**Background**

Much network equipment has only one power cord and stops when its supply fails, even in rooms with two separate feeds. Operators need a 1U switched rack power distribution unit with automatic transfer. It feeds such equipment from either supply and lets them restart each device from a distance.

**Goals**

- Feed eight NEMA 5-15 plugs from either of two 120 V, 60 Hz supplies, each on a 15 A circuit: 12 A continuous, 1,440 W.
- Change supply with a break of no more than 10 ms. The two supplies must never be joined, and an unplugged input must be dead.
- Switch each outlet over the network. Show at the front each outlet's state, the live inputs and the load in amperes.
- Let staff replace the network electronics from the front aisle while the loads run, with a pull of no more than 40 N. A test finger 12 mm thick and 80 mm long must then reach nothing live.

**Constraints**

- 4,000 units a year.
- EIA-310 rack, front rails only: panel 482.6 mm wide, holes 465.1 mm apart across and 31.75 mm apart in height, 450 mm between the rails, 44.45 mm of height.
- At most 450 mm deep behind the rails, connectors included, and 6 kg without cords.
- Supplies arrive from behind at NEMA 5-15 wall outlets. Each cord is at least 3 m long. The main one must not come off the unit and bears a 156 N pull; the second must unplug at the unit.
- A plug may be pushed in with 100 N.
- Connections: RJ45 network, USB-A for room sensors, USB micro-B console, and a DE-9 serial port for set-up on the bench.
- Indoors, running all year, with no fan or filter to service.
- Earth path at most 0.1 ohm; mains insulation withstands 1,500 V.
- The maker is a sheet-metal and electronics shop. It moulds no plastics, and its brake is tooled for one sheet thickness and one bend radius.

---

### What the brief comes down to

The electrical case is 15 A for a while and 12 A all day. The mechanical cases are 6 kg hung from the front rails, 156 N on the main cord and 100 N on an outlet. With the weight acting half-way back, 184 mm behind the front, each ear carries 30 N × 0.184 m = 5.5 N·m.

### Fitting everything into one rack unit

**1. Use both faces.** Eight outlets at 35 mm pitch take 272 mm. The network card's plate takes 80, the display window 31, the input lamps 15, the inlet 27, the cord bushing 21 and the serial socket 31. That is 477 mm, and the case is 444 mm wide. The cords and the serial port go to the rear. The outlets, card and display face the aisle, where staff work.

**2. Lay the boards flat, one behind the other.** The current sensor alone is 24 mm tall. On its board it reaches 8 + 1.6 + 24 = 33.6 mm above the case's underside, and the cover lies at 41.7 mm. The 8 mm left cannot hold a second board with power relays. So power runs from rear to front: 84 mm for the inlet, cord and earth studs, a transfer board 150 mm deep, 32 mm for wiring, then a relay board 100 mm deep whose front part lies under the outlets. The case comes to 368 mm.

**3. A folded pan with a flat cover.** A cover with folded sides would add 2.4 mm to the 447.8 mm across the ears' legs. That makes 450.2 mm, too wide for the rails. Instead the pan's walls turn inward in 14 mm flanges, and 14 M3 screws hold a flat sheet on them.

**4. Steel sheet of 1.21 mm throughout the case.** Pan and cover use 0.41 m², or 3.9 kg. Sheet of 1.5 mm would add 0.9 kg and use up nearly all the mass allowance. Sheet of 1.0 mm could not sink the cover screws' 1.1 mm heads. Threads are cut in drawn collars 2.3 mm long, which gives 4.6 turns of M3 against 2.4 in the plain sheet.

### Two supplies that must never meet

**5. Relays carry the load.** A solid-state switch would be faster, but at about 1.2 V a pole it loses 1.2 × 12 × 2 = 29 W all day in a case without a fan. Triacs therefore conduct only for the few milliseconds in which the incoming relays close.

**6. Separate relays for each supply.** One changeover relay would be smaller, but a weld or an arc in it could join the supplies. Here each pole of each input has an isolating relay and a transfer relay in series, rated 23 A or more, behind a 20 A fuse in the line. The second input is called only when the sensor shows no current. Detection takes 1 ms, release 5 ms and confirmation 1 ms, 7 ms in all if the old supply is dead.

**7. Mains at the back of the transfer board, logic at the front.** Slots of 14 × 1.5 mm lengthen the surface path between the transfer relays' coils and contacts. Films 0.5 mm thick lie on the floor under the mains copper.

**8. One fixed cord, one inlet.** The main cord passes a snap-in bushing that pinches its jacket. Its earth core is the longest, so it breaks last. For the second cord a C14 inlet is rated 10 A by IEC, so a 16 A C20 is used.

### Eight outlets without sixteen extra wires

**9. Two shared buses.** Single neutral and earth wires would mean 16 leads. Instead, two tinned copper wires of 2.5 mm run through crimp forks on the outlets. At 15 A they carry 15 / 4.9 = 3.1 A/mm². Only the eight line wires come from the relay board.

### Changing the electronics beside live mains

**10. A sliding card in a steel tunnel.** Electronics on a fixed board would need the cover off and the loads dead. The card runs in a cage and plugs into the transfer board. Its board is 62 mm wide and the bay 54 mm, except for a 63 × 6 mm slot in line with the guides, so it enters only with its ports up. Two captive screws hold it and a folded tab pulls it.

**11. The tunnel is also the guard.** It ends 123 mm behind the front face, beyond an 80 mm finger. The openings beside its guides are 2.5 mm high.

### Hanging from the front rails

**12. Separate ears of 1.9 mm steel.** Each has four countersunk M4 screws in clinched nuts. The case's rear wants to drop, which presses the ear's upper edge against the rail and pulls on the lower rack screw: 5,500 / 37.1 = 148 N. At the fold, 8.65 mm away, half the ear's height sees 100 MPa. The case's 1.21 mm sheet, with its fold 9.34 mm away, would see 267 MPa, above the 140 MPa that DC01 is sure to bear.

### Making

- **Pan and cover:** turret punch; the pan is then folded; both are powder coated. One bend radius, reliefs at the corners, earth points and threads masked. The outlets' cut-outs end 4.2 mm below the pan's top; the bend there needs its radius and two thicknesses, 3.6 mm.
- **Ears:** progressive die, worthwhile at 8,000 a year because one shape fits both sides.
- **Card plate:** laser, for its odd port openings, then brake and powder coat.
- **Card cage:** galvanised sheet, turret and brake, with guides made by stock tools.
- **Buses:** wire former, then tin; one bend each.
- **Boards:** etched, drilled, placed and soldered in house.
- **Films, window, label:** steel-rule die, plain rounded rectangles.
- **Bought:** outlets, inlet, cords, bushing, sockets, relays, sensor, display, lamps, clips and all fasteners.

### Assembly

1. Clinch standoffs, studs and nuts into the pan; weld the cover's earth stud; coat both.
2. Screw in the cage, stick down the films, fit the display board.
3. Snap in the outlets; crimp and solder the buses.
4. Lower the relay board behind the outlets and slide it forward under them. Fit the transfer board and screw both down.
5. Fit the inlet, main cord, bushing and serial socket.
6. Bolt the earths, connect and clip the wiring.
7. Connect the cover's earth wire and close the cover.
8. Slide in the card; fit window, ears and label.
9. Plug in the second cord, then test.

### Check against the brief

- **Eight switched outlets, state, input and load display, ports:** outlets and ports are in place, with eight outlet lamps, two input lamps and two digits; the program leaves out the relays, triacs, fuses and the controller, so switching over the network is to be tested with the controller's software.
- **12 A continuous, 1,440 W:** buses, inlet, outlets and input relays are rated for 15 A or more; outlet relays, board copper and temperature to be tested.
- **Break of 10 ms:** 7 ms estimated for a dead supply. On a sagging one the opening contacts can arc until the current's next zero, up to 8.3 ms more. That makes 15 ms, a miss: each input's line needs two MOSFETs back to back, in series with its relays, to cut the current as soon as the sag is detected. The relays then open without an arc, which brings the estimate back to 7 ms; to be tested. At 0.015 ohm each, the MOSFETs add 0.03 × 12² = 4 W to the losses given below.
- **Supplies never joined, unplugged input dead:** to be tested, with a welded contact too.
- **Card pull of 40 N:** twelve contacts at about 2 N give 24 N; to be tested.
- **Loads running while the card is out:** not shown, as the relays' drive isn't in the model yet. It must hold each outlet's state without the card; to be tested with the card pulled.
- **Test finger:** met, the tunnel ends 123 mm behind the front face, against 80 mm.
- **Rack width and holes:** met; 482.6 mm over the ears, about 448 mm behind them. Hung from the front rails alone, the ears see 100 MPa against 140 MPa, but the weight of the hanging cords has still to be added; the case's sag is to be tested.
- **Height of 44.45 mm:** met by calculation only if the unit sits centred in its rack space; the sag is to be measured on a loaded sample, cords included. With the rack screws tight, each ear bends by 148 × 8.65³ / (3 × 210,000 × 12.1) = 0.0126 mm at the lower one, so the rear sags by 0.0126 × 366 / 37.1 = 0.12 mm. Each side wall, counted without floor and cover, adds 30 × 366³ / (8 × 210,000 × 7,300) = 0.12 mm. The floor, counted as a plate that only rests on the walls and carries 30 N, bellies by 0.00564 × 0.000184 × 368⁴ / 34,100 = 0.56 mm. That makes 0.8 mm, and a case that filled its rack unit would touch the one below. So the case is only 43.4 mm high with coats and the brake's scatter, and its middle sits above the ears' middle, by 0.25 mm when bare and 0.4 mm at that full height. Ears 43.6 mm high would then reach below the case; at 42.4 mm they end flush with its underside, and the unit stands flat on the bench. Sag included it takes 43.4 + 0.8 = 44.2 mm. The 0.25 mm left is shared between top and bottom, so fold height needs checking in production. M6 rack screws have 0.3 mm of play up and down in the ears' 6.6 mm slots, more than that share: the slots must shrink to 6.2 mm.
- **Depth of 450 mm:** met; 366 mm of case behind the rails and 42 mm of inlet and connector make 408 mm.
- **Mass of 6 kg:** pan and cover weigh 3.9 kg and the other drawn parts about 0.8 kg. The relays, power supply and wiring must keep within the 1.3 kg left; to be weighed.
- **Cords of 3 m:** met, 3.66 m. One is fixed and one unplugs.
- **156 N on the cord:** the bushing's barbs overlap the wall by 0.6 mm, about 7 MPa of bearing; to be tested.
- **100 N on an outlet:** its flange bears on the wall; wall flex to be tested.
- **No fan:** met in layout. Losses are estimated at 21 W. With neighbours tight above and below, only 0.07 m² of wall is free, and at 8 W/m²K that means 38 K of rise; to be tested.
- **Earth path of 0.1 ohm:** the cord's earth core gives 0.019 ohm; joints to be tested.
- **1,500 V:** to be tested. The tightest place at the outlets is 2.6 mm, from the neutral bus to an earth lug.

Accepted trade-offs: a short at one outlet can blow the fuse that serves all eight, and the fuses lie under the cover. Only contact friction holds the second cord. Its wires cross the case to reach their input, so a clip holds them.

design.py (build123d, millimetres) builds the pieces and their assembly, and ends with product, the parts list, where each made piece names the folder of its shop programs. Part 1 of 2:

FILE: design.py
"""1U switched rack PDU with automatic transfer switch: two 120 V inputs, eight outlets, 15 A."""
import math

from build123d import *


# Case; the cord face (rear) looks to -y, the outlet face (front) to +y
W, D = 444, 368
H = 42.9  # bare; with its powder coats and the brake's scatter it is 43.4 at most
T = 1.21  # 18 gauge sheet, bent at a radius of one thickness
KNEE = 2 * T  # outside radius of a bend
PAN_H = H - T
FLANGE, SIDE_FLANGE = 14, 258  # top flanges; the side ones leave room for the brake's punch
RELIEF, SLIT, CORNER_GAP = 0.8, 1.5, 0.3  # depth and width of a bend relief; gap between two walls
NOTCH = KNEE + RELIEF
SCREW_INSET = 8.2  # the collars stand three thicknesses from the bend
COVER_SCREWS = [(x, s * (D / 2 - SCREW_INSET)) for s in (-1, 1) for x in (-183, -62, 71, 183)]
COVER_SCREWS += [(s * (W / 2 - SCREW_INSET), y) for s in (-1, 1) for y in (-121, 0, 121)]
SINK = {3: (5.5, 3.7), 4: (7.5, 5.2)}  # countersunk head, and the hole under its countersink
UNDERCUT = {3: 1.1, 4: 1.6}  # height of that head, cut short for thin sheet
COLLAR = 1.1  # height of a tapped M3 collar

# Ears: EIA-310, 19 inch, 1U
PANEL_W, PANEL_H, RACK_HOLES = 482.6, 42.4, 465.1
EAR_T, EAR_R, EAR_CORNER = 1.9, 1, 1.5
EAR_SLOTS = [(31.75, 8, 6.6), (15, 8, 5)]  # pairs: distance, length, width
EAR_LEG = 52
EAR_Z = PANEL_H / 2  # the ears end flush with the case's underside; its middle lies above theirs, which leaves room for its sag
EAR_SCREWS = [(back, z) for back in (17, 42) for z in (-11, 11)]
CLINCH_SHANK, CLINCH_BODY = (5.4, 0.9), (7.9, 2)  # self-clinching nut M4

# Rear face: x and z of each middle
SERIAL = (-194, 16.5)
SERIAL_POSTS, POST_HOLE, SERIAL_CUT, SERIAL_R, SERIAL_SLANT = 25, 3.1, (20.5, 11.4), 2, 10  # DE-9
LABEL, LABEL_SIZE, LABEL_T = (-150, 22.5), (50, 25), 0.25
BUSH, BUSH_HEAD, BUSH_HOLE, BUSH_FLATS = (-105.5, 26), (21, 8), 19, 17
INLET, INLET_FACE, INLET_CUT, INLET_DEEP = (-79, PAN_H / 2), (27, 37, 2), (24.8, 32.6), 20
C20_PINS = [(-4, 6.5, 15), (-4, -6.5, 15), (4, 0, 18)]  # IEC 60320 C20: line, neutral, earth; x, y, length
GRIP, GRIP_END, BOOT, RIBS = (24, 31, 24), (22, 24), 16, 5  # the C19 connector
CORD = 11
SNAP_GRIP = T + 0.2  # from a snap-in part's flange to its barbs, over the coated wall
PLUGS = [(-195, -400), (-112, -410)]  # where the cords end; they are 3.66 m long
PLUG_FACE, PLUG_GRIP = (26, 27), 26

# Front face
OUTLETS, OUTLET_PITCH, ROW_X, OUTLET_Z = 8, 35, 81.5, 27.5
OUTLET_XS = [ROW_X + OUTLET_PITCH * ((OUTLETS - 1) / 2 - k) for k in range(OUTLETS)]
OUTLET_FACE, OUTLET_CUT, OUTLET_DEEP = (27, 26, 2), (24, 20), 22
BLADES, EARTH_PIN = 12.7, 11.9  # NEMA 5-15
LUG, EARTH_LUG, FORK = 9, 15, 2.5  # lengths of the lugs, and the bus's seat from the tip
LAMP_D, LAMP_HOLE, LAMP_RISE = 3, 3.8, 2.5
DIGITS, DIGITS_SIZE, DIGITS_CUT = (-176, 25), (25, 19), (25.6, 19.6)
WINDOW, WINDOW_T, STICKER_R = (31, 25), 0.5, 1.5
INPUT_LAMPS = [(-197, 21), (-208, 21)]
CARD_X, BAY_Z, BAY = -100, 23.5, (54, 24)  # narrower than the card's board
BAY_SLOT = (63, 6)  # passes the board only in line with its guides, and only with its ports up
PLATE, PLATE_Z, PLATE_SCREWS = (80, 25.5), 12.3, 70
TAB_X, TAB = 24, (14, 13)  # the card's pull tab: width and reach
RETAINER, RETAINER_HOLE = (6.6, 3), 4.8  # of the plate's captive screws
CAPTIVE_THREAD, CAPTIVE_WAIST, CAPTIVE_TRAVEL = 3, 2.2, 3.5
JACK_X, JACK = 8.5, (16, 13.5, 21.5)  # on the card: width, height, depth
MICRO_X, MICRO = -9, (7.5, 2.6, 5)
USB_X, USB, USB_FLARE = -18.5, (7.1, 14.5, 19.5), 0.65  # over its flared mouth
PORT_PLAY = 0.4

# Boards; holes and parts are placed from each board's own origin
PCB, PCB_HOLE, WIRE_HOLE = 1.6, 3.2, 3
STANDOFF, STANDOFF_D = 8, 4.2
TRANSFER_AT, TRANSFER_W, TRANSFER_REAR, TRANSFER_FRONT = (-15, -20), 384, -80, 70  # y = 0 parts mains from logic
INPUT_XS, ISOLATOR_X, TRANSFER_RELAY_X = (-95, 95), 40, 63  # primary and secondary; each has its line's relays to the left, its neutral's to the right
TRANSFER_HOLES = [(x, -74) for x in (-186, -93, 0, 93, 186)] + [(x, 62) for x in (-186, -62, 62, 186)] + [(x + 14, 17) for x in INPUT_XS]
TRANSFER_EARTH = TRANSFER_HOLES[6]  # its screw earths the logic
INPUT_TERMINAL, OUTPUT_TERMINAL, TERMINAL_PITCH = (15, -36), (176, -58), 10
SOCKET_X, SENSOR_AT, SENSOR = CARD_X - TRANSFER_AT[0], (178, 38), (24, 11, 24)
LINK_HEADERS = {"relay": (-40, 60), "display": (-155, 60), "serial": (-176, 40)}
RELAY_AT, RELAY_BOARD = (ROW_X, D / 2 - T - 0.5), (252, 100)
RELAY_HOLES = [(x, y) for x in (-119, 0, 119) for y in (-40, -94)]
RELAY_XS, COIL_Y = [30 * ((OUTLETS - 1) / 2 - k) for k in range(OUTLETS)], -48
WIRE_PADS, FEED_PAD, RELAY_HEADER = [(x + 13, -64) for x in RELAY_XS], (90, -79), (-90, -38)
SLOT, SLOT_Y = (14, 1.5), -5.5  # creepage slot between a relay's coil and contacts
DISPLAY_AT, DISPLAY_BOARD = (-183, 21), (68, 32)  # ends below the cover screws
DISPLAY_POSTS, DISPLAY_HEADER = [(-155, 31), (-200, 33)], (-203, 11)
CARD, CARD_Y, CARD_POST, SHELF = (62, 132), D / 2 - 0.3, 4, (52, 34)
CARD_Z, CARD_HOLES = PLATE_Z + CARD_POST, [(-20, -27), (20, -27)]
TONGUE, SOCKET, SOCKET_SLOT = (17.5, 9), (22, 14, 12), 17.78  # card edge 2 x 6 at 0.1 inch
LEG_HOLES = [((JACK_X, -9.4), (11.43, 0, 2, 1), 3.25), ((JACK_X, -12.45), (15.5, 0, 2, 1), 1.6), ((USB_X, -13.6), (5.44, 7, 2, 2), 1.5)]  # of the sockets

# Card cage, buses, earth and cable clips
CAGE_IN, CAGE_H, CAGE_L, CAGE_FOOT, CAGE_Y = CARD[0] + 0.8, 37, 120, 12, 121
GUIDE_L, GUIDE_GAP, GUIDE_H = 84, 2.5, 2.5
FLARE_Y, FLARE_L, FLARE_ANGLE, THROAT = 51.5, 12, 15, 2  # slanted lips before the guides: 8 apart at the bay, 2 at their throat
FLARE_RISE = THROAT / 2 + FLARE_L / 2 * math.sin(math.radians(FLARE_ANGLE))
FOOT_HOLES = [(s * (CAGE_IN / 2 + T + CAGE_FOOT - 5), y) for s in (-1, 1) for y in (-45, 35)]
BUS_D, BUS_R, BUS_TAIL, BUS_OVER = 2.5, 3, 10, 2
BUS_L = (OUTLETS - 1) * OUTLET_PITCH + 2 * BUS_OVER
SPLICE, SPLICE_GRIP = (6, 20), 8
EARTH_STUDS, STUD_D, STUD_L = [(-150, -135), (-35, -135), (10, 66), (110, -155)], 4, 8  # primary, secondary, outlets, cover
COVER_STUD, WELD_FLANGE = (150, -125), (5.5, 1)  # ISO 13918 PT
WASHER_T, RING_T, RING_L = 0.6, 0.8, 18
CLIP_STUDS, CLIP_TURNS = [(30, -130), (190, -35)], (-90, 180)  # for the secondary's wires, and for the output's
CLIP_D, CLIP_W, CLIP_T, CLIP_HOLE, CLIP_REACH = 7, 10, 1.2, 4.4, 11.5
FILM_T, FILM, RELAY_FILM = 0.5, (TRANSFER_W, 70), (RELAY_BOARD[0], 46)  # under the mains copper, between the rows of standoffs
FILM_AT, RELAY_FILM_AT = (TRANSFER_AT[0], TRANSFER_AT[1] - 35), (RELAY_AT[0], RELAY_AT[1] - 67)

STANDOFFS = [(at[0] + x, at[1] + y) for at, holes in ((TRANSFER_AT, TRANSFER_HOLES), (RELAY_AT, RELAY_HOLES)) for x, y in holes]
CAGE_SCREWS = [(CARD_X + x, CAGE_Y + y) for x, y in FOOT_HOLES]
BAY_SCREWS = [(CARD_X + s * PLATE_SCREWS / 2, PLATE_Z + PLATE[1] / 2) for s in (-1, 1)]
BOARD_TOP, CARD_MID, CARD_TOP = STANDOFF + PCB, CARD_Z + PCB / 2, CARD_Z + PCB
LAMP_Z = BOARD_TOP + LAMP_RISE
PORTS = [(JACK_X, JACK), (MICRO_X, MICRO), (USB_X, USB)]
UP, DOWN = (Align.CENTER, Align.CENTER, Align.MIN), (Align.CENTER, Align.CENTER, Align.MAX)
BACK = (Align.CENTER, Align.MAX, Align.MIN)


def rear(x, z, out=0):
    """A place on the rear wall, with z pointing out of the case; front and side likewise."""
    return Plane((x, -D / 2 - out, z), x_dir=(1, 0, 0), z_dir=(0, -1, 0)).location


def front(x, z, out=0):
    return Plane((x, D / 2 + out, z), x_dir=(-1, 0, 0), z_dir=(0, 1, 0)).location


def side(s, back, z, out=0):
    return Plane((s * (W / 2 + out), D / 2 - back, EAR_Z + z), x_dir=(0, s, 0), z_dir=(s, 0, 0)).location


def tapped_collar(d=3):
    """A thread in a collar that is drawn from the far side of a sheet whose face lies on z = 0."""
    Cylinder((d + T) / 2, T + COLLAR, align=DOWN)
    Cylinder(d / 2, T + COLLAR, align=DOWN, mode=Mode.SUBTRACT)


def countersink(d, depth):
    CounterSinkHole(SINK[d][1] / 2, SINK[d][0] / 2, depth, counter_sink_angle=90)


def d_shape(wide, high, r):
    """The outline of a D-sub shell, its long side up."""
    with BuildSketch(mode=Mode.PRIVATE) as outline:
        Trapezoid(wide, high, 90 - SERIAL_SLANT, rotation=180)
        fillet(outline.vertices(), r)
    return outline.sketch


def bent_edge(length, reach):
    """A bend along x and the flange behind it; the outer faces lie on y = 0 and z = 0."""
    with BuildPart() as edge:
        with BuildSketch(Plane.YZ) as section:
            Polygon((0, 0), (reach, 0), (reach, T), (T, T), (T, NOTCH), (0, NOTCH), align=None)
            fillet(section.vertices().sort_by_distance((T, T))[0], T)
            fillet(section.vertices().sort_by_distance((0, 0))[0], KNEE)
        extrude(amount=length / 2, both=True)
    return edge.part


def make_pan():
    with BuildPart() as pan:
        Box(W - 2 * NOTCH, D - 2 * NOTCH, T, align=UP)
        for turn, across, span, wall, flange in ((0, D, W, W - 2 * (T + CORNER_GAP), W - 2 * NOTCH), (90, W, D, D, SIDE_FLANGE)):
            with PolarLocations(0, 2, turn), Locations((0, -across / 2, 0)):
                add(bent_edge(span - 2 * NOTCH, NOTCH))
                add(Location((0, 0, PAN_H), (0, 180, 0)) * bent_edge(flange, FLANGE))
                with Locations((0, T / 2, PAN_H / 2)):
                    Box(wall, T, PAN_H - 2 * NOTCH)
        with Locations((0, 0, PAN_H)), GridLocations(W - T, (D + SIDE_FLANGE) / 2 + SLIT - NOTCH, 2, 2):
            Box(T, (D - SIDE_FLANGE) / 2 - SLIT - NOTCH, NOTCH, align=DOWN)  # beside their flanges the side walls rise to the cover
        with BuildSketch(Plane(rear(0, 0))):
            with Locations(INLET):
                Rectangle(*INLET_CUT)
            with Locations(SERIAL):
                add(d_shape(*SERIAL_CUT, SERIAL_R))
                with GridLocations(SERIAL_POSTS, 0, 2, 1):
                    Circle(POST_HOLE / 2)
            with Locations(BUSH):
                add(bush_outline(BUSH_HOLE, BUSH_FLATS))
        extrude(amount=-T, mode=Mode.SUBTRACT)
        with BuildSketch(Plane.XZ.offset(-D / 2)):
            with Locations([(x, OUTLET_Z) for x in OUTLET_XS]):
                Rectangle(*OUTLET_CUT)
            with Locations([(x, LAMP_Z) for x in OUTLET_XS] + INPUT_LAMPS):
                Circle(LAMP_HOLE / 2)
            with Locations((CARD_X, BAY_Z)):
                Rectangle(*BAY)
            with Locations((CARD_X, CARD_MID)):
                Rectangle(*BAY_SLOT)
            with Locations(DIGITS):
                Rectangle(*DIGITS_CUT)
            with Locations(DISPLAY_POSTS):
                Circle(STANDOFF_D / 2)
        extrude(amount=T, mode=Mode.SUBTRACT)
        with BuildSketch():
            with Locations(STANDOFFS):
                Circle(STANDOFF_D / 2)
            with Locations(EARTH_STUDS + CLIP_STUDS):
                Circle(STUD_D / 2)
        extrude(amount=T, mode=Mode.SUBTRACT)
        with Locations([Location((x, y, 0), (180, 0, 0)) for x, y in CAGE_SCREWS]):
            countersink(3, T)
        with Locations([Pos(x, y, PAN_H) for x, y in COVER_SCREWS] + [front(*at) for at in BAY_SCREWS]):
            tapped_collar()
        with Locations([side(s, *at) for s in (-1, 1) for at in EAR_SCREWS]):
            Hole(CLINCH_SHANK[0] / 2, T)
    return pan.part


def make_cover():
    with BuildPart() as cover:
        Box(W, D, T, align=UP)
        with Locations([(x, y, T) for x, y in COVER_SCREWS]):
            countersink(3, T)
    return cover.part


def make_ear():
    """One piece for both sides: its leg lies on x = 0, its face on y = 0."""
    reach = (PANEL_W - W) / 2
    with BuildPart() as ear:
        with BuildSketch() as section:
            Polygon((0, 0), (0, -EAR_LEG), (EAR_T, -EAR_LEG), (EAR_T, -EAR_T), (reach, -EAR_T), (reach, 0), align=None)
            fillet(section.vertices().sort_by_distance((EAR_T, -EAR_T))[0], EAR_R)
            fillet(section.vertices().sort_by_distance((0, 0))[0], EAR_R + EAR_T)
        extrude(amount=PANEL_H / 2, both=True)
        fillet(ear.edges().filter_by(Axis.Y).group_by(Axis.X)[-1] + ear.edges().filter_by(Axis.X).group_by(Axis.Y)[0], EAR_CORNER)
        with BuildSketch(Plane.XZ):
            for apart, long, wide in EAR_SLOTS:
                with Locations([((RACK_HOLES - W) / 2, s * apart / 2) for s in (-1, 1)]):
                    SlotOverall(long, wide)
        extrude(amount=EAR_T, mode=Mode.SUBTRACT)
        with Locations([Location((EAR_T, -back, z), (0, 90, 0)) for back, z in EAR_SCREWS]):
            countersink(4, EAR_T)
    return ear.part


def make_cage():
    """A tunnel that guides the card, and keeps a finger in the empty bay from the mains."""
    wall, toe = CAGE_IN / 2 + T, CAGE_IN / 2 + T + CAGE_FOOT
    with BuildPart() as cage:
        with BuildSketch(Plane.XZ) as section:
            Polygon((0, CAGE_H - T), (wall - T, CAGE_H - T), (wall - T, 0), (toe, 0), (toe, T), (wall, T), (wall, CAGE_H), (0, CAGE_H), align=None)
            for corner, r in (((wall - T, CAGE_H - T), T), ((wall, CAGE_H), KNEE), ((wall, T), T), ((wall - T, 0), KNEE)):
                fillet(section.vertices().sort_by_distance(corner)[0], r)
        extrude(amount=CAGE_L / 2, both=True)
        for s in (-1, 1):
            for y, rise, long, slant in ((0, GUIDE_GAP / 2, GUIDE_L, 0), (FLARE_Y, FLARE_RISE, FLARE_L, FLARE_ANGLE)):
                lip = Plane((wall, y, CARD_MID - T + s * rise), x_dir=(0, -s, 0), z_dir=(-1, 0, 0)).location * Rot(0, 0, -s * slant)
                with Locations(lip):
                    Box(long, T + GUIDE_H, T, align=(Align.CENTER, Align.MIN, Align.MIN), mode=Mode.SUBTRACT)
                    Box(long, T, T + GUIDE_H, align=(Align.CENTER, Align.MIN, Align.MIN))
        mirror(about=Plane.YZ)
        with Locations([Location((x, y, 0), (180, 0, 0)) for x, y in FOOT_HOLES]):
            tapped_collar()
    return cage.part


def make_card_plate():
    """Its back lies on y = 0, its lower edge on z = 0; the shelf that is bent in there carries the card, the tab above pulls it."""
    with BuildPart() as plate:
        with BuildSketch(Plane.XZ):
            Rectangle(*PLATE, align=(Align.CENTER, Align.MIN))
            Rectangle(SHELF[0] + 2 * SLIT, 2 * NOTCH, mode=Mode.SUBTRACT)
            with Locations((TAB_X, PLATE[1])):
                Rectangle(TAB[0] + 2 * SLIT, 2 * NOTCH, mode=Mode.SUBTRACT)
            with Locations([(x - CARD_X, z - PLATE_Z) for x, z in BAY_SCREWS]):
                Circle(RETAINER_HOLE / 2, mode=Mode.SUBTRACT)
            for x, (wide, high, _) in PORTS:
                with Locations((x, CARD_TOP - PLATE_Z + high / 2)):
                    Rectangle(wide + 2 * PORT_PLAY, high + 2 * PORT_PLAY, mode=Mode.SUBTRACT)
        extrude(amount=-T)
        add(Location((0, T, 0), (0, 0, 180)) * bent_edge(SHELF[0], SHELF[1] + T))
        add(Location((TAB_X, 0, PLATE[1]), (0, 180, 0)) * bent_edge(*TAB))
        with Locations([(x, y + CARD_Y - D / 2) for x, y in CARD_HOLES]):
            Hole(STANDOFF_D / 2, T)
    return plate.part


def make_bus():
    with BuildPart() as bus:
        with BuildLine() as path:
            FilletPolyline((0, 0), (BUS_L + BUS_R, 0), (BUS_L + BUS_R, -BUS_R - BUS_TAIL), radius=BUS_R)
        with BuildSketch(Plane.YZ):
            Circle(BUS_D / 2)
        sweep(path=path.line)
    return bus.part


def sticker(size, thick):
    with BuildPart() as film:
        with BuildSketch():
            RectangleRounded(*size, STICKER_R)
        extrude(amount=thick)
    return film.part


def make_insulator():
    return sticker(FILM, FILM_T)


def make_relay_insulator():
    return sticker(RELAY_FILM, FILM_T)


def make_label():
    return sticker(LABEL_SIZE, LABEL_T)


def make_window():
    return sticker(WINDOW, WINDOW_T)


def bare_board(size, middle, holes, slots=(), wires=()):
    with BuildPart() as board:
        with BuildSketch():
            with Locations(middle):
                RectangleRounded(*size, 1)
            with Locations(holes):
                Circle(PCB_HOLE / 2, mode=Mode.SUBTRACT)
            for at in slots:
                with Locations(at):
                    SlotOverall(*SLOT, mode=Mode.SUBTRACT)
            for at in wires:
                with Locations(at):
                    Circle(WIRE_HOLE / 2, mode=Mode.SUBTRACT)
        extrude(amount=PCB)
    return board.part


def make_transfer_board():
    size, middle = (TRANSFER_W, TRANSFER_FRONT - TRANSFER_REAR), (0, (TRANSFER_FRONT + TRANSFER_REAR) / 2)
    return bare_board(size, middle, TRANSFER_HOLES, [(x + s * TRANSFER_RELAY_X, SLOT_Y) for x in INPUT_XS for s in (-1, 1)])


def make_relay_board():
    return bare_board(RELAY_BOARD, (0, -RELAY_BOARD[1] / 2), RELAY_HOLES, [(x, COIL_Y + SLOT_Y) for x in RELAY_XS], [*WIRE_PADS, FEED_PAD])


def on_display_board(x, z):
    """The board's top looks into the case; digits and lamps stand on its underside."""
    return x - DISPLAY_AT[0], z - DISPLAY_AT[1]


def make_display_board():
    return bare_board(DISPLAY_BOARD, (0, 0), [on_display_board(*at) for at in DISPLAY_POSTS])


def make_card_board():
    x, y, tongue, tip = CARD[0] / 2, -CARD[1], TONGUE[0] / 2, -CARD[1] - TONGUE[1]
    half = [(x, 0), (x, y + 3), (x - 3, y), (tongue + 1, y), (tongue, y - 1), (tongue, tip + 1), (tongue - 1, tip)]  # chamfers lead it in
    with BuildPart() as board:
        with BuildSketch():
            Polygon(*[(-u, v) for u, v in half], *half[::-1], align=None)
            with Locations(CARD_HOLES):
                Circle(PCB_HOLE / 2, mode=Mode.SUBTRACT)
            for at, grid, d in LEG_HOLES:
                with Locations(at), GridLocations(*grid):
                    Circle(d / 2, mode=Mode.SUBTRACT)
        extrude(amount=PCB)
    return board.part


# Bought parts. Those in a wall have its outer face on z = 0, those on a board its top.

def snap_in(face, cut, deep):
    """Flange, body and two barbs of a part that snaps into a cut-out."""
    with BuildPart() as shell:
        with BuildSketch():
            RectangleRounded(*face[:2], 1)
        extrude(amount=face[2])
        chamfer(shell.edges().group_by(Axis.Z)[-1], 0.5)
        Box(cut[0] - 0.3, cut[1] - 0.3, deep, align=DOWN)
        with BuildSketch(Plane.XZ):
            Polygon((-cut[0] / 2 - 0.6, -SNAP_GRIP), (1 - cut[0] / 2, -10), (cut[0] / 2 - 1, -10), (cut[0] / 2 + 0.6, -SNAP_GRIP), align=None)
        extrude(amount=4, both=True)
    return shell.part

def make_outlet():
    """NEMA 5-15R on its side: line above, neutral below, earth to the right."""
    with BuildPart() as outlet:
        add(snap_in(OUTLET_FACE, OUTLET_CUT, OUTLET_DEEP))
        with BuildSketch(Plane.XY.offset(OUTLET_FACE[2])):
            for y, long in ((BLADES / 2, 7), (-BLADES / 2, 8.7)):
                with Locations((-EARTH_PIN / 2, y)):
                    Rectangle(long, 2.1)
            with Locations((EARTH_PIN / 2, 0)):
                Circle(2.7)
                Rectangle(2.7, 5.4, align=(Align.MAX, Align.CENTER))
        extrude(amount=-OUTLET_DEEP, mode=Mode.SUBTRACT)
    return outlet.part

def make_outlet_lugs():
    """A 6.3 mm push-on tab for the line; for neutral and earth, forks whose tines are crimped shut round the bus."""
    with BuildPart() as lugs:
        with Locations((-EARTH_PIN / 2, BLADES / 2, -OUTLET_DEEP)):
            Box(6.3, 0.8, LUG, align=DOWN)
        for x, y, long in ((-EARTH_PIN / 2, -BLADES / 2, LUG), (EARTH_PIN / 2, 0, EARTH_LUG)):
            with BuildSketch(Plane.YZ.offset(x)):
                with Locations((y, -OUTLET_DEEP)):
                    Rectangle(5, long - FORK, align=(Align.CENTER, Align.MAX))
                with Locations((y, FORK - OUTLET_DEEP - long)):
                    Circle(FORK)
                    Circle(BUS_D / 2, mode=Mode.SUBTRACT)
                    Rectangle(0.3, FORK, align=(Align.CENTER, Align.MAX), mode=Mode.SUBTRACT)
            extrude(amount=0.4, both=True)
    return lugs.part


def make_splice():
    with BuildPart() as splice:
        Cylinder(SPLICE[0] / 2, SPLICE[1], align=UP)
        Cylinder(BUS_D / 2, SPLICE_GRIP, align=UP, mode=Mode.SUBTRACT)
        with Locations((0, 0, SPLICE[1])):
            Hole(1.7, SPLICE_GRIP)
    return splice.part


def make_inlet():
    with BuildPart() as inlet:
        add(snap_in(INLET_FACE, INLET_CUT, INLET_DEEP))
        with BuildSketch(Plane.XY.offset(INLET_FACE[2])):
            RectangleRounded(21, 29, 3.5)  # IEC 60320 C20
        extrude(amount=-INLET_DEEP, mode=Mode.SUBTRACT)
    return inlet.part


def make_inlet_pins():
    with BuildPart() as pins:
        for x, y, long in C20_PINS:
            with Locations((x, y, INLET_FACE[2] - INLET_DEEP)):
                Box(2, 6, long, align=UP)
            with Locations((x, y, -INLET_DEEP)):
                Box(0.8, 6.3, 9, align=DOWN)
        chamfer([e for f in pins.faces().filter_by(Plane.XY) if f.center().Z > -INLET_DEEP / 2 for e in f.edges()], 0.6)
    return pins.part


def ribbed_boot(start, wide, high):
    """The bend relief of a moulded plug: ribs that blend from its grip into a round end."""
    pitch, end = BOOT / RIBS, CORD + 7
    with BuildPart(mode=Mode.PRIVATE) as boot:
        with Locations((0, 0, start)):
            Cylinder(CORD / 2 + 1.5, BOOT, align=UP)
        for k in range(RIBS):
            f = k / (RIBS - 1)
            with BuildSketch(Plane.XY.offset(start + (k + 0.4) * pitch)):
                RectangleRounded(wide + f * (end - wide), high + f * (end - high), end * (0.3 + 0.19 * f))
            extrude(amount=0.6 * pitch)
    return boot.part


def make_connector():
    with BuildPart() as connector:
        with BuildSketch():
            RectangleRounded(20, 28, 3.5)  # IEC 60320 C19
            with Locations([pin[:2] for pin in C20_PINS]):
                Rectangle(2.2, 6.4, mode=Mode.SUBTRACT)
        extrude(amount=0.5 - INLET_DEEP)
        chamfer(connector.faces().sort_by(Axis.Z)[0].outer_wire().edges(), 1)
        with BuildSketch():
            RectangleRounded(*GRIP[:2], 5)
        with BuildSketch(Plane.XY.offset(GRIP[2])):
            RectangleRounded(*GRIP_END, 4)
        loft()
        add(ribbed_boot(GRIP[2], GRIP_END[0] - 2, GRIP_END[1] - 1))
    return connector.part


def make_plug():
    with BuildPart() as plug:
        with BuildSketch():
            RectangleRounded(*PLUG_FACE, 8)
        extrude(amount=PLUG_GRIP, taper=5)
        add(ribbed_boot(PLUG_GRIP, 20, 21))
    return plug.part


def make_plug_blades():
    with BuildPart() as blades:  # NEMA 5-15P
        with Locations([(s * BLADES / 2, EARTH_PIN / 2, 0) for s in (-1, 1)]):
            Box(1.5, 6.35, 17.5, align=DOWN)
        with Locations((0, -EARTH_PIN / 2, 0)):
            Cylinder(4.75 / 2, 20.6, align=DOWN)
        fillet(blades.edges().group_by(Axis.Z)[0], 2)
    return blades.part


def bush_outline(d, flats):
    with BuildSketch(mode=Mode.PRIVATE) as outline:
        Circle(d / 2)
        Rectangle(flats, d, mode=Mode.INTERSECT)
    return outline.sketch


def make_bush():
    (d, high), neck, tail = BUSH_HEAD, BUSH_HOLE / 2 - 0.2, 11
    with BuildPart() as bush:
        with BuildSketch(Plane.XZ):
            Polygon((0, 0), (0, -tail), (neck - 0.8, -tail), (neck + 0.8, -SNAP_GRIP), (neck, -SNAP_GRIP), (neck, 0), align=None)
        revolve(axis=Axis.Z)
        Box(BUSH_FLATS - 0.4, 2 * d, tail, align=DOWN, mode=Mode.INTERSECT)
        Cylinder(d / 2, high / 2, align=UP)
        Cylinder(d / 2 - 1, high, align=UP)
        fillet(bush.edges().group_by(Axis.Z)[-1], 1.5)
        Hole(CORD / 2)
    return bush.part


def make_serial_shell():
    """DE-9 socket, its flange behind the wall."""
    with BuildPart() as shell:
        with BuildSketch(Plane.XY.offset(-T)):
            RectangleRounded(30.8, 12.5, 1)
        extrude(amount=-1)
        with Locations([(s * SERIAL_POSTS / 2, 0, -T) for s in (-1, 1)]):
            Cylinder(2.5, 4, align=DOWN)
            Hole(2.84 / 2)
        with BuildSketch(Plane.XY.offset(-T)):
            add(d_shape(17.2, 7.9, 2.4))
        extrude(amount=6)
        with BuildSketch():
            add(d_shape(16, 6.9, 1.9))
        extrude(amount=6, both=True, mode=Mode.SUBTRACT)
    return shell.part


def make_serial_insert():
    with BuildPart() as insert:
        with BuildSketch(Plane.XY.offset(-T)):
            add(d_shape(16, 6.9, 1.9))
        extrude(amount=6, both=True)
        for count, y in ((5, 1.42), (4, -1.42)):
            with Locations((0, y, 6 - T)), GridLocations(2.77, 0, count, 1):
                Hole(0.65, 6)
    return insert.part


def make_jack_post():
    with BuildPart() as post:  # 4-40 UNC
        with BuildSketch():
            RegularPolygon(4.75 / 2, 6, major_radius=False)
            Circle(2.84 / 2, mode=Mode.SUBTRACT)
        extrude(amount=4.8)
        Cylinder(2, 0.5, align=UP)
        Cylinder(2.84 / 2, 6, align=DOWN)
    return post.part


def make_network_jack():
    """RJ45, latch down; its face lies on y = 0."""
    floor, deep = 5, 11
    with BuildPart() as jack:
        Box(JACK[0], JACK[2], JACK[1], align=BACK)
        with Locations((0, 0, floor)):
            Box(11.9, deep, 6.8, align=BACK, mode=Mode.SUBTRACT)
        for wide, drop, start in ((6.3, 1.6, 0), (4.06, 3.6, 0), (6.3, 3.6, 2.4)):
            with Locations((0, -start, floor - drop)):
                Box(wide, deep - start, drop, align=BACK, mode=Mode.SUBTRACT)
    return jack.part


def make_usb_socket():
    with BuildPart() as socket:  # USB type A, upright
        Box(USB[0] - 2 * USB_FLARE, USB[2], USB[1] - USB_FLARE, align=BACK)
        Box(USB[0], 1, USB[1], align=BACK)
        with BuildSketch(Plane.XZ):
            with Locations((0, USB[1] / 2)):
                Rectangle(5.1, 12.5)
            with Locations((1, USB[1] / 2)):
                Rectangle(1.8, 11.1, mode=Mode.SUBTRACT)
        extrude(amount=9, mode=Mode.SUBTRACT)
    return socket.part


def make_micro_socket():
    with BuildPart() as socket:  # USB micro-B
        Box(MICRO[0], MICRO[2], MICRO[1], align=BACK)
        chamfer(socket.edges().filter_by(Axis.Y).group_by(Axis.Z)[0], 0.8)
        with BuildSketch(Plane.XZ):
            with Locations((0, MICRO[1] / 2)):
                Trapezoid(6.9, 1.85, 70, rotation=180)
                Rectangle(5, 0.6, mode=Mode.SUBTRACT)
        extrude(amount=3.5, mode=Mode.SUBTRACT)
    return socket.part


def make_card_socket():
    """Card-edge socket with a funnel at its mouth, which lies on y = 0."""
    slot = (SOCKET_SLOT, PCB + 0.2)
    with BuildPart() as socket:
        Box(*SOCKET, align=BACK)
        mouth = Plane.XZ.shift_origin((0, 0, CARD_MID - BOARD_TOP))
        with BuildSketch(mouth):
            Rectangle(*slot)
        extrude(amount=TONGUE[1] - 1, mode=Mode.SUBTRACT)
        with BuildSketch(mouth):
            Rectangle(slot[0] + 2, slot[1] + 2)
        extrude(amount=1, taper=45, mode=Mode.SUBTRACT)
    return socket.part


def make_sensor():
    with BuildPart() as sensor:
        Box(*SENSOR, align=UP)
        fillet(sensor.edges().filter_by(Axis.Y).group_by(Axis.Z)[-1], SENSOR[0] / 2 - 1)
        with Locations(Plane.XZ.shift_origin((0, 0, SENSOR[2] / 2))):
            Hole(4.75)
    return sensor.part


def segments():
    """The bars of two seven-segment digits, 14.2 high."""
    with BuildSketch(mode=Mode.PRIVATE) as bars:
        with GridLocations(12.7, 0, 2, 1):
            with GridLocations(0, 6.45, 1, 3):
                SlotOverall(5.4, 1.3)
            with GridLocations(6.8, 6.45, 2, 2):
                SlotOverall(5.4, 1.3, rotation=90)
    return bars.sketch


def make_digits():
    with BuildPart() as digits:
        Box(*DIGITS_SIZE, STANDOFF - 0.1, align=UP)
        extrude(Pos(0, 0, STANDOFF - 0.1) * segments(), amount=1, dir=(0, 0, -1), mode=Mode.SUBTRACT)
    return digits.part


def make_segments():
    with BuildPart() as bars:
        extrude(Pos(0, 0, STANDOFF - 0.1) * segments(), amount=1, dir=(0, 0, -1))
    return bars.part


def make_input_lamp():
    with BuildPart() as lamp:
        Cylinder(2, STANDOFF - 3.5, align=UP)
        Cylinder(LAMP_D / 2, STANDOFF + 1, align=UP)
        fillet(lamp.edges().group_by(Axis.Z)[-1], 1.4)
    return lamp.part


def make_outlet_lamp():
    with BuildPart() as lamp:
        Box(4.5, 6.5, 2 * LAMP_RISE, align=BACK)
        with BuildSketch(Plane.XZ.shift_origin((0, 0, LAMP_RISE))):
            Circle(LAMP_D / 2)
        extrude(amount=-2.7)
        fillet(lamp.edges().group_by(Axis.Y)[-1], 1.4)
    return lamp.part


def cross_recess(top, d):
    with Locations((0, 0, top)):
        for turn in (0, 90):
            Box(d, 0.22 * d, 0.4 * d, rotation=(0, 0, turn), align=DOWN, mode=Mode.SUBTRACT)


def make_flat_screw(d, length):
    head = SINK[d][0] / 2
    with BuildPart() as screw:
        Cone(head - UNDERCUT[d], head, UNDERCUT[d], align=DOWN)
        Cylinder(d / 2, length, align=DOWN)
        cross_recess(0, d)
    return screw.part


def pan_head():
    with BuildPart(mode=Mode.PRIVATE) as head:
        Cylinder(2.8, 2.4, align=UP)
        fillet(head.edges().group_by(Axis.Z)[-1], 1.2)
        cross_recess(2.4, 3)
    return head.part


def make_pan_screw():
    with BuildPart() as screw:
        add(pan_head())
        Cylinder(1.5, 5, align=DOWN)
    return screw.part


def make_captive_screw():
    """The wall's face lies on z = 0. Undone, its thread lies inside the retainer."""
    with BuildPart() as screw:
        add(Pos(0, 0, T + RETAINER[1]) * pan_head())
        Cylinder(CAPTIVE_WAIST / 2, T + RETAINER[1], align=UP)
        Cylinder(1.5, CAPTIVE_THREAD, align=DOWN)
    return screw.part


def make_retainer():
    with BuildPart() as retainer:  # its clinch groove lies in the sheet
        Cylinder(RETAINER_HOLE / 2, T, align=UP)
        with Locations((0, 0, T)):
            Cylinder(RETAINER[0] / 2, RETAINER[1], align=UP)
        chamfer(retainer.edges().group_by(Axis.Z)[-1], 0.4)
        Hole(CAPTIVE_WAIST / 2 + 0.2)
        Cylinder(1.8, CAPTIVE_TRAVEL, align=UP, mode=Mode.SUBTRACT)
    return retainer.part


def make_standoff(length):
    with BuildPart() as standoff:  # its hexagon head and clinch groove lie in the sheet
        Cylinder(STANDOFF_D / 2, length, align=UP)
        with Locations((0, 0, length)):
            Hole(1.5, 4)
    return standoff.part


def make_stud():
    with BuildPart() as stud:
        Cylinder(STUD_D / 2, STUD_L, align=UP)
        chamfer(stud.edges().group_by(Axis.Z)[-1], 0.45)
    return stud.part


def make_weld_stud():
    with BuildPart() as stud:
        add(make_stud())
        Cylinder(WELD_FLANGE[0] / 2, WELD_FLANGE[1], align=UP)
    return stud.part


def make_clinch_nut():
    with BuildPart() as nut:
        Cylinder(CLINCH_BODY[0] / 2, CLINCH_BODY[1], align=UP)
        Cylinder(CLINCH_SHANK[0] / 2, CLINCH_SHANK[1], align=DOWN)
        Hole(2)
    return nut.part


def make_toothed_washer():
    with BuildPart() as washer:  # its teeth point inward, so that they bear on a weld stud's flange too
        with BuildSketch():
            Circle(4)
            Circle(4.3 / 2, mode=Mode.SUBTRACT)
            with PolarLocations(2, 8):
                Rectangle(2, 0.7, mode=Mode.SUBTRACT)
        extrude(amount=WASHER_T)
    return washer.part


def make_ring_terminal():
    with BuildPart() as ring:
        with BuildSketch():
            Circle(4.25)
            Rectangle(RING_L / 2, 3.4, align=(Align.MIN, Align.CENTER))
            Circle(4.3 / 2, mode=Mode.SUBTRACT)
        extrude(amount=RING_T)
        with BuildSketch(Plane.YZ.shift_origin((0, 0, 2.4)).offset(RING_L)):
            Circle(2.4)
            Circle(1.6, mode=Mode.SUBTRACT)
        extrude(amount=-10.5)
    return ring.part


def make_nut():
    with BuildPart() as nut:
        with BuildSketch():
            RegularPolygon(3.5, 6, major_radius=False)
            Circle(STUD_D / 2, mode=Mode.SUBTRACT)
        extrude(amount=3.2)
    return nut.part


def make_clip():
    """Its screw hole lies on the origin, the wires run along y beside it."""
    outer = CLIP_D / 2 + CLIP_T
    with BuildPart() as clip:  # its two legs are drawn as one
        with BuildSketch(Plane.XZ):
            with Locations((-CLIP_REACH, 0)):
                Rectangle(CLIP_REACH + CLIP_W / 2, 2 * CLIP_T, align=(Align.MIN, Align.MIN))
            with Locations((-CLIP_REACH, outer)):
                Circle(outer)
                Circle(CLIP_D / 2, mode=Mode.SUBTRACT)
        extrude(amount=CLIP_W / 2, both=True)
        fillet(clip.edges().filter_by(Axis.Z).group_by(Axis.X)[-1], 4)
        Hole(CLIP_HOLE / 2)
    return clip.part


if __name__ == "__main__":
    ear, bus, standoff, card_standoff, stud, nut = make_ear(), make_bus(), make_standoff(STANDOFF), make_standoff(CARD_POST), make_stud(), make_nut()
    outlet, lugs, plug, blades, post = make_outlet(), make_outlet_lugs(), make_plug(), make_plug_blades(), make_jack_post()
    outlet_lamp, input_lamp, washer, ring = make_outlet_lamp(), make_input_lamp(), make_toothed_washer(), make_ring_terminal()
    flat_m3, flat_m4, pan_m3, clinch_nut = make_flat_screw(3, 4), make_flat_screw(4, 6), make_pan_screw(), make_clinch_nut()
    splice, clip, captive_screw, retainer = make_splice(), make_clip(), make_captive_screw(), make_retainer()
    neutral_bus = Pos(OUTLET_XS[-1] + EARTH_PIN / 2 - BUS_OVER, D / 2 - OUTLET_DEEP - LUG + FORK, OUTLET_Z - BLADES / 2)
    earth_bus = Location((OUTLET_XS[0] - EARTH_PIN / 2 + BUS_OVER, D / 2 - OUTLET_DEEP - EARTH_LUG + FORK, OUTLET_Z), (0, 180, 0))
    splices = [at * Location((BUS_L + BUS_R, SPLICE_GRIP - BUS_R - BUS_TAIL, 0), (90, 0, 0)) for at in (neutral_bus, earth_bus)]
    clips = [Location((x, y, T), (0, 0, turn)) for (x, y), turn in zip(CLIP_STUDS, CLIP_TURNS)]
    cover_stud = Location((*COVER_STUD, PAN_H), (180, 0, 0))
    seats = [Location((x, y, T), (0, 0, 180)) for x, y in EARTH_STUDS] + [cover_stud * Pos(0, 0, WELD_FLANGE[1])]
    rings = [at * Pos(0, 0, WASHER_T) for at in seats]
    plugs = [Location((x, y, PLUG_FACE[1] / 2), (-90, 0, 0)) for x, y in PLUGS]
    transfer, card = Pos(*TRANSFER_AT, BOARD_TOP), Pos(CARD_X, D / 2 + T, CARD_TOP)
    assembly = Compound(children=[
        Pos(0, 0, 0) * make_pan(),  # Pan-1
        Pos(0, 0, PAN_H) * make_cover(),  # Cover-1
        *[Pos(x, y, H) * flat_m3 for x, y in COVER_SCREWS],  # Cover screw
        *[Location((s * W / 2, D / 2, EAR_Z), (0, 90 - 90 * s, 0)) * ear for s in (-1, 1)],  # Ear
        *[side(s, *at, EAR_T) * flat_m4 for s in (-1, 1) for at in EAR_SCREWS],  # Ear screw
        *[side(s, *at, -T) * Rot(180, 0, 0) * clinch_nut for s in (-1, 1) for at in EAR_SCREWS],  # Ear nut
        *[Pos(x, y, 0) * standoff for x, y in STANDOFFS],  # Standoff
        *[rear(x, z, -D) * standoff for x, z in DISPLAY_POSTS],  # Standoff
        Pos(*FILM_AT, T) * make_insulator(),  # Insulator-1
        Pos(*RELAY_FILM_AT, T) * make_relay_insulator(),  # Relay insulator-1
        Pos(*TRANSFER_AT, STANDOFF) * make_transfer_board(),  # Transfer board-1
        transfer * Pos(SOCKET_X, TRANSFER_FRONT) * make_card_socket(),  # Card socket-1
        transfer * Pos(*SENSOR_AT) * make_sensor(),  # Current sensor-1
        Pos(*RELAY_AT, STANDOFF) * make_relay_board(),  # Relay board-1
        *[Pos(x, RELAY_AT[1], BOARD_TOP) * outlet_lamp for x in OUTLET_XS],  # Outlet LED
        rear(*DISPLAY_AT, STANDOFF - D) * make_display_board(),  # Display board-1
        front(*DIGITS, -STANDOFF) * make_digits(),  # Display body-1
        front(*DIGITS, -STANDOFF) * make_segments(),  # Display LED segments-1
        *[front(x, z, -STANDOFF) * input_lamp for x, z in INPUT_LAMPS],  # Input LED
        front(*DIGITS) * make_window(),  # Window-1
        *[Pos(x, y, BOARD_TOP) * pan_m3 for x, y in STANDOFFS],  # Board screw
        *[rear(x, z, BOARD_TOP - D) * pan_m3 for x, z in DISPLAY_POSTS],  # Board screw
        *[front(x, OUTLET_Z) * outlet for x in OUTLET_XS],  # Outlet
        *[front(x, OUTLET_Z) * lugs for x in OUTLET_XS],  # Outlet lugs
        neutral_bus * bus,  # Bus-1
        earth_bus * bus,  # Bus-2
        *[at * splice for at in splices],  # Splice
        Pos(CARD_X, CAGE_Y, T) * make_cage(),  # Card cage-1
        *[Location((x, y, 0), (180, 0, 0)) * flat_m3 for x, y in CAGE_SCREWS],  # Cage screw
        Pos(CARD_X, D / 2, PLATE_Z) * make_card_plate(),  # Card plate-1
        Pos(CARD_X, CARD_Y, CARD_Z) * make_card_board(),  # Card board-1
        card * Pos(JACK_X, 0) * make_network_jack(),  # Network jack-1
        card * Pos(USB_X, 0) * make_usb_socket(),  # USB socket-1
        card * Pos(MICRO_X, -0.8) * make_micro_socket(),  # Console socket-1
        *[Pos(CARD_X + x, CARD_Y + y, PLATE_Z) * card_standoff for x, y in CARD_HOLES],  # Card standoff
        *[Pos(CARD_X + x, CARD_Y + y, CARD_TOP) * pan_m3 for x, y in CARD_HOLES],  # Card screw
        *[front(x, z) * retainer for x, z in BAY_SCREWS],  # Screw retainer
        *[front(x, z) * captive_screw for x, z in BAY_SCREWS],  # Plate screw
        rear(*SERIAL) * make_serial_shell(),  # Serial socket-1
        rear(*SERIAL) * make_serial_insert(),  # Serial insert-1
        *[rear(SERIAL[0] + s * SERIAL_POSTS / 2, SERIAL[1]) * post for s in (-1, 1)],  # Jack post
        rear(*LABEL) * make_label(),  # Label-1
        rear(*BUSH) * make_bush(),  # Strain relief-1
        rear(*INLET) * make_inlet(),  # Inlet-1
        rear(*INLET) * make_inlet_pins(),  # Inlet pins-1
        rear(*INLET, INLET_FACE[2]) * make_connector(),  # Cord connector-1
        *[at * plug for at in plugs],  # Mains plug
        *[at * blades for at in plugs],  # Plug blades
        *[Pos(x, y, 0) * stud for x, y in EARTH_STUDS],  # Earth stud
        cover_stud * make_weld_stud(),  # Cover stud-1
        *[at * washer for at in seats],  # Toothed washer
        *[at * ring for at in rings],  # Ring terminal
        *[at * Pos(0, 0, RING_T) * nut for at in rings],  # Earth nut
        *[Pos(x, y, 0) * stud for x, y in CLIP_STUDS],  # Clip stud
        *[at * clip for at in clips],  # Cable clip
        *[at * Pos(0, 0, 2 * CLIP_T) * nut for at in clips],  # Clip nut
    ])

    def copies(name, last, first=1):
        return [f"{name}-{k}" for k in range(first, last + 1)]

    def bought(name, material, finish, grams, *threads):
        return {"bought": name, "material": material, "finish": finish, "grams": grams, "threads": list(threads)}

    def thread(male, d, pitch, start, end, x=0):
        return {"male": male, "d": d, "pitch": pitch, "from": [x, 0, start], "to": [x, 0, end]}

    def wire(d, colour, *through):
        """A cable through places, each with its direction and, unless it is the frame, its body."""
        return {"d": d, "finish": f"{colour} plastic", "through": [[(*body, "frame")[0], list(at), list(way)] for at, way, *body in through]}

    def spot(place, x=0, y=0, z=0):
        return tuple((place * Pos(x, y, z)).position)

    X, Y, Z = Vector(1, 0, 0), Vector(0, 1, 0), Vector(0, 0, 1)
    LINE, NEUTRAL, EARTH, CORE = "black", "white", "green", 3.2
    relay = Pos(*RELAY_AT, BOARD_TOP)
    poles = {LINE: -1, NEUTRAL: 1}

    primary, secondary = ({pole: spot(transfer * Pos(*INPUT_TERMINAL), x + s * TERMINAL_PITCH / 2, -8, 12) for pole, s in poles.items()} for x in INPUT_XS)
    output = {pole: spot(transfer * Pos(*OUTPUT_TERMINAL), 8, -s * TERMINAL_PITCH / 2, 12) for pole, s in poles.items()}
    rear_clip, side_clip = ({pole: spot(at, way * s * CORE / 2 - CLIP_REACH, 0, CLIP_D / 2 + CLIP_T) for pole, s in poles.items()} for at, way in zip(clips, (1, -1)))
    header = {name: spot(transfer, *at, 7) for name, at in LINK_HEADERS.items()}
    tabs = [spot(rear(*INLET), x, y, -INLET_DEEP - 9) for x, y, _ in C20_PINS]
    barrels = [spot(at, RING_L, 0, 2.4) for at in rings]
    cores = [spot(rear(*BUSH), x, y, -11) for x, y in ((0, 2.2), (2.2, -1), (-2.2, -1))]
    neutral_tail, earth_tail = (spot(at, z=SPLICE[1]) for at in splices)
    cord_ends = [spot(at, z=PLUG_GRIP + BOOT) for at in plugs]
    cables = [  # push-on receptacles, fork lugs and header plugs are left off the wires' ends
        wire(CORD, "black", (spot(rear(*BUSH), z=-11), -Y), (spot(rear(*BUSH), z=BUSH_HEAD[1]), -Y), ((-110, -222, 22), (-0.25, -0.9, -0.3)),
             ((-138, -268, 8), (-0.6, -0.8, -0.15)), (cord_ends[0], -Y)),
        wire(CORD, "black", (spot(rear(*INLET), z=INLET_FACE[2] + GRIP[2] + BOOT), -Y, "connector"), ((-88, -275, 9), (-0.2, -0.95, -0.2)), (cord_ends[1], -Y)),
        wire(CORE, LINE, (cores[0], Y), (primary[LINE], Y)),
        wire(CORE, NEUTRAL, (cores[1], Y), (primary[NEUTRAL], Y)),
        wire(CORE, EARTH, (cores[2], Y), ((-150, -112, 33), -X), ((-184, -122, 14), -Y), (barrels[0], X)),  # the longest core: it breaks last
        wire(CORE, LINE, (tabs[0], Y), ((-45, -120, 28), X), (rear_clip[LINE], X), (secondary[LINE], Y)),
        wire(CORE, NEUTRAL, (tabs[1], Y), ((-45, -124, 20), X), (rear_clip[NEUTRAL], X), (secondary[NEUTRAL], Y)),
        wire(CORE, EARTH, (tabs[2], Y), (barrels[1], X)),
        wire(CORE, LINE, (output[LINE], X), (side_clip[LINE], Y), (spot(transfer, *SENSOR_AT, SENSOR[2] / 2), Y), ((168, 80, 27), Y), (spot(relay, *FEED_PAD), -Z)),
        wire(CORE, NEUTRAL, (output[NEUTRAL], X), (side_clip[NEUTRAL], Y), (neutral_tail, Y)),
        wire(CORE, EARTH, (earth_tail, -Y), (barrels[2], X)),
        wire(CORE, EARTH, (barrels[3], -X), ((85, -170, 16), X), ((198, -148, 28), Y), (barrels[4], -X)),  # long enough to lay the cover aside
        *[wire(CORE, LINE, (spot(relay, *pad), Z), (spot(relay, pad[0], pad[1] + 10, 23), Y), (spot(front(x, OUTLET_Z), -EARTH_PIN / 2, BLADES / 2, -OUTLET_DEEP - LUG), Y))
          for pad, x in zip(WIRE_PADS, OUTLET_XS)],
        wire(4, "grey", (header["relay"], Z), ((-60, 70, 20), Y), ((-60, 125, 14), Y), ((-28, 142, 21), X), (spot(relay, *RELAY_HEADER, 7), -Z)),  # along the cage, clear of the mains
        wire(4, "grey", (header["display"], Z), (spot(rear(*DISPLAY_HEADER, BOARD_TOP + 7 - D)), Y)),
        wire(3, "grey", (header["serial"], Z), ((-214, -20, 25), -Y), ((-214, -110, 20), -Y), (spot(rear(*SERIAL), z=-T - 6), -Y)),
    ]
    SHEET, BLACK = {"material": "steel DC01", "finish": "black paint"}, "black plastic"
    OUTLET, INLET_C20, PLUG = "NEMA 5-15R snap-in outlet, 15 A 125 V, push-on and crimp lugs", "IEC 60320 C20 snap-in inlet, 16 A, 6.3 mm tabs", "NEMA 5-15P mains plug, moulded on 3.66 m of SJT 12/3 cord"
    DSUB, DISPLAY = "D-sub DE-9 socket, panel mount", "two-digit seven-segment LED display, 14.2 mm, green"
    CAPTIVE = "captive panel screw M3, low profile, self-clinching, cross recess"
    ports = ["Network jack-1", "USB socket-1", "Console socket-1"]
    card_parts = ["Card plate-1", "Card board-1", *ports, *copies("Card standoff", 2), *copies("Card screw", 2), *copies("Screw retainer", 2)]
    floor_posts, studs, turns = len(STANDOFFS), len(EARTH_STUDS), CAPTIVE_TRAVEL / 0.5 * 360
    earth_set = ("Toothed washer", "Ring terminal", "Earth nut")

    product = {
        "name": "1U switched rack PDU with automatic transfer switch",
        "yearly": 4000,
        "pieces": {
            "Pan": {"folder": "pan", **SHEET},
            "Cover": {"folder": "cover", **SHEET},
            "Ear": {"folder": "ear", **SHEET},
            "Card plate": {"folder": "card_plate", **SHEET},
            "Card cage": {"folder": "card_cage", "material": "galvanised steel DX51D", "finish": "zinc steel"},
            "Bus": {"folder": "bus", "material": "copper", "finish": "tin"},
            "Insulator": {"folder": "insulator", "material": "PC V0", "finish": "white plastic"},
            "Relay insulator": {"folder": "relay_insulator", "material": "PC V0", "finish": "white plastic"},
            "Window": {"folder": "window", "material": "PC V0", "finish": "clear"},
            "Label": {"folder": "label", "material": "PET", "finish": "#2c2c2c plastic"},
            **{name: {"folder": name.lower().replace(" ", "_"), "material": "FR4", "finish": "green"} for name in ("Transfer board", "Relay board", "Display board", "Card board")},
            "Outlet": bought(OUTLET, "PA6 V0", BLACK, 9),
            "Outlet lugs": bought(OUTLET, "brass", "brass", 0.6),  # three separate lugs; the contacts inside are left out
            "Splice": bought("insulated crimp butt splice, 12 to 10 AWG", "copper", "yellow plastic", 1.5),
            "Inlet": bought(INLET_C20, "PA6 V0", BLACK, 10),
            "Inlet pins": bought(INLET_C20, "brass", "nickel", 7),
            "Cord connector": bought("IEC 60320 C19 connector, moulded on the secondary cord", "PVC", BLACK, 45),
            "Mains plug": bought(PLUG, "PVC", BLACK, 20),  # its cord's mass is left out
            "Plug blades": bought(PLUG, "brass", "brass", 7),
            "Strain relief": bought("snap-in strain relief bushing for an 11 mm cord", "PA6", BLACK, 4),  # its two halves kink and pinch the cord
            "Serial socket": bought(DSUB, "steel", "nickel", 5, *[thread(False, 2.84, 0.635, -T, -T - 4, s * SERIAL_POSTS / 2) for s in (-1, 1)]),
            "Serial insert": bought(DSUB, "PBT-GF30 V0", BLACK, 2),
            "Jack post": bought("D-sub jack post 4-40 UNC, hexagon 4.75", "brass", "nickel", 1, thread(True, 2.84, 0.635, 0, -6)),
            "Network jack": bought("RJ45 jack, shielded, with 10/100 magnetics", "brass", "nickel", 5),
            "USB socket": bought("USB type A socket, upright", "brass", "nickel", 2),
            "Console socket": bought("USB micro-B socket", "stainless steel", "nickel", 0.3),
            "Card socket": bought("card-edge connector 2 x 6, 2.54 mm, slot 17.78, right angle", "PBT-GF30 V0", BLACK, 4),
            "Current sensor": bought("current transformer 20 A, 1000:1, board mount", "PBT-GF30 V0", BLACK, 16),
            "Display body": bought(DISPLAY, "PC", BLACK, 4),
            "Display LED segments": bought(DISPLAY, "PC", "#7fd030 plastic", 0.3),
            "Outlet LED": bought("3 mm green LED, right angle, 2 V 10 mA", "PC", "#2f9a3a plastic", 0.3),
            "Input LED": bought("3 mm green LED on a spacer, 2 V 10 mA", "PC", "#2f9a3a plastic", 0.2),
            "Standoff": bought("blind self-clinching standoff M3, 8 long", "zinc steel", "black paint", 0.72, thread(False, 3, 0.5, STANDOFF, STANDOFF - 4)),
            "Ear nut": {"bought": "CLINCH M4"},
            **{name: {"bought": "STUD M4x8"} for name in ("Earth stud", "Clip stud")},
            "Cover stud": bought("weld stud M4 x 8, ISO 13918 PT, steel 4.8, copper plated", "mild steel S235", "copper plated steel", 0.72, thread(True, 4, 0.7, 2, STUD_L)),
            "Toothed washer": bought("toothed lock washer DIN 6797 J 4.3, internal teeth", "spring steel", "zinc steel", 0.14),
            "Ring terminal": bought("crimp ring terminal for an M4 stud, 12 to 14 AWG", "copper", "tin", 1),
            **{name: {"bought": "ISO4032 M4"} for name in ("Earth nut", "Clip nut")},
            "Cable clip": bought("moulded cable clamp for a 7 mm bundle, M4 eye", "PA6", BLACK, 0.7),
            **{name: bought("undercut countersunk screw M3 x 4, head 1.1 high", "steel", "blackened steel", 0.25, thread(True, 3, 0.5, -UNDERCUT[3], -4)) for name in ("Cover screw", "Cage screw")},
            "Ear screw": bought("undercut countersunk screw M4 x 6, head 1.6 high", "steel", "blackened steel", 0.7, thread(True, 4, 0.7, -UNDERCUT[4], -6)),
            "Card standoff": {"bought": "STANDOFF M3x4"},
            "Board screw": {"bought": "ISO7045 M3x5"},
            "Card screw": {"bought": "ISO7045 M3x5"},
            "Plate screw": bought(CAPTIVE, "steel", "blackened steel", 0.6, thread(True, 3, 0.5, 0, -CAPTIVE_THREAD)),
            "Screw retainer": bought(CAPTIVE, "steel", "blackened steel", 0.6),
        },
        "bodies": {"frame": ["Pan-1"], "card": card_parts, "screw 1": ["Plate screw-1"], "screw 2": ["Plate screw-2"], "connector": ["Cord connector-1"]},
        "joins": [  # the pan's standoffs, studs and nuts are clinched before its powder coat, and the films carry their own adhesive
            *[[copy, "Pan-1", "press"] for copy in copies("Standoff", floor_posts + 2) + copies("Earth stud", studs) + copies("Clip stud", 2) + copies("Ear nut", 8)],
            ["Cover stud-1", "Cover-1", "weld"],  # by capacitor discharge, before the coat
            *[[copy, "Card plate-1", "press"] for copy in copies("Card standoff", 2) + copies("Screw retainer", 2)],
            *[[copy, "Pan-1", "snap"] for copy in copies("Outlet", OUTLETS) + ["Inlet-1", "Strain relief-1"]],
            *[[copy, "Pan-1", "glue"] for copy in ("Label-1", "Window-1", "Insulator-1", "Relay insulator-1")],
            *[[rod, lug, "crimp"] for rod in copies("Bus", 2) for lug in copies("Outlet lugs", OUTLETS)],  # the first in each neutral fork, the second in each earth fork; then soldered
            *[[f"Splice-{k}", f"Bus-{k}", "crimp"] for k in (1, 2)],
            *[[copy, "Relay board-1", "solder"] for copy in copies("Outlet LED", OUTLETS)],
            *[[copy, "Transfer board-1", "solder"] for copy in ("Card socket-1", "Current sensor-1")],
            *[[copy, "Display board-1", "solder"] for copy in ("Display body-1", *copies("Input LED", 2))],
            *[[copy, "Card board-1", "solder"] for copy in ports],
        ],
        "joints": [  # contact springs inside the socket and the connector grip fingers and pins
            {"name": "card", "type": "slide", "on": "frame", "moves": "card", "at": [CARD_X, D / 2, CARD_Z], "axis": [0, 1, 0], "range": [0, 145],
             "comes_out": True, "after": {"screw 1": turns, "screw 2": turns}},
            *[{"name": f"screw {k}", "type": "screw", "on": "card", "moves": f"screw {k}", "at": [x, D / 2, z], "axis": [0, 1, 0], "pitch": 0.5,
               "range": [0, turns]} for k, (x, z) in enumerate(BAY_SCREWS, 1)],
            {"name": "unplug", "type": "slide", "on": "frame", "moves": "connector", "at": [INLET[0], -D / 2, INLET[1]], "axis": [0, -1, 0], "range": [0, 30], "comes_out": True},
        ],
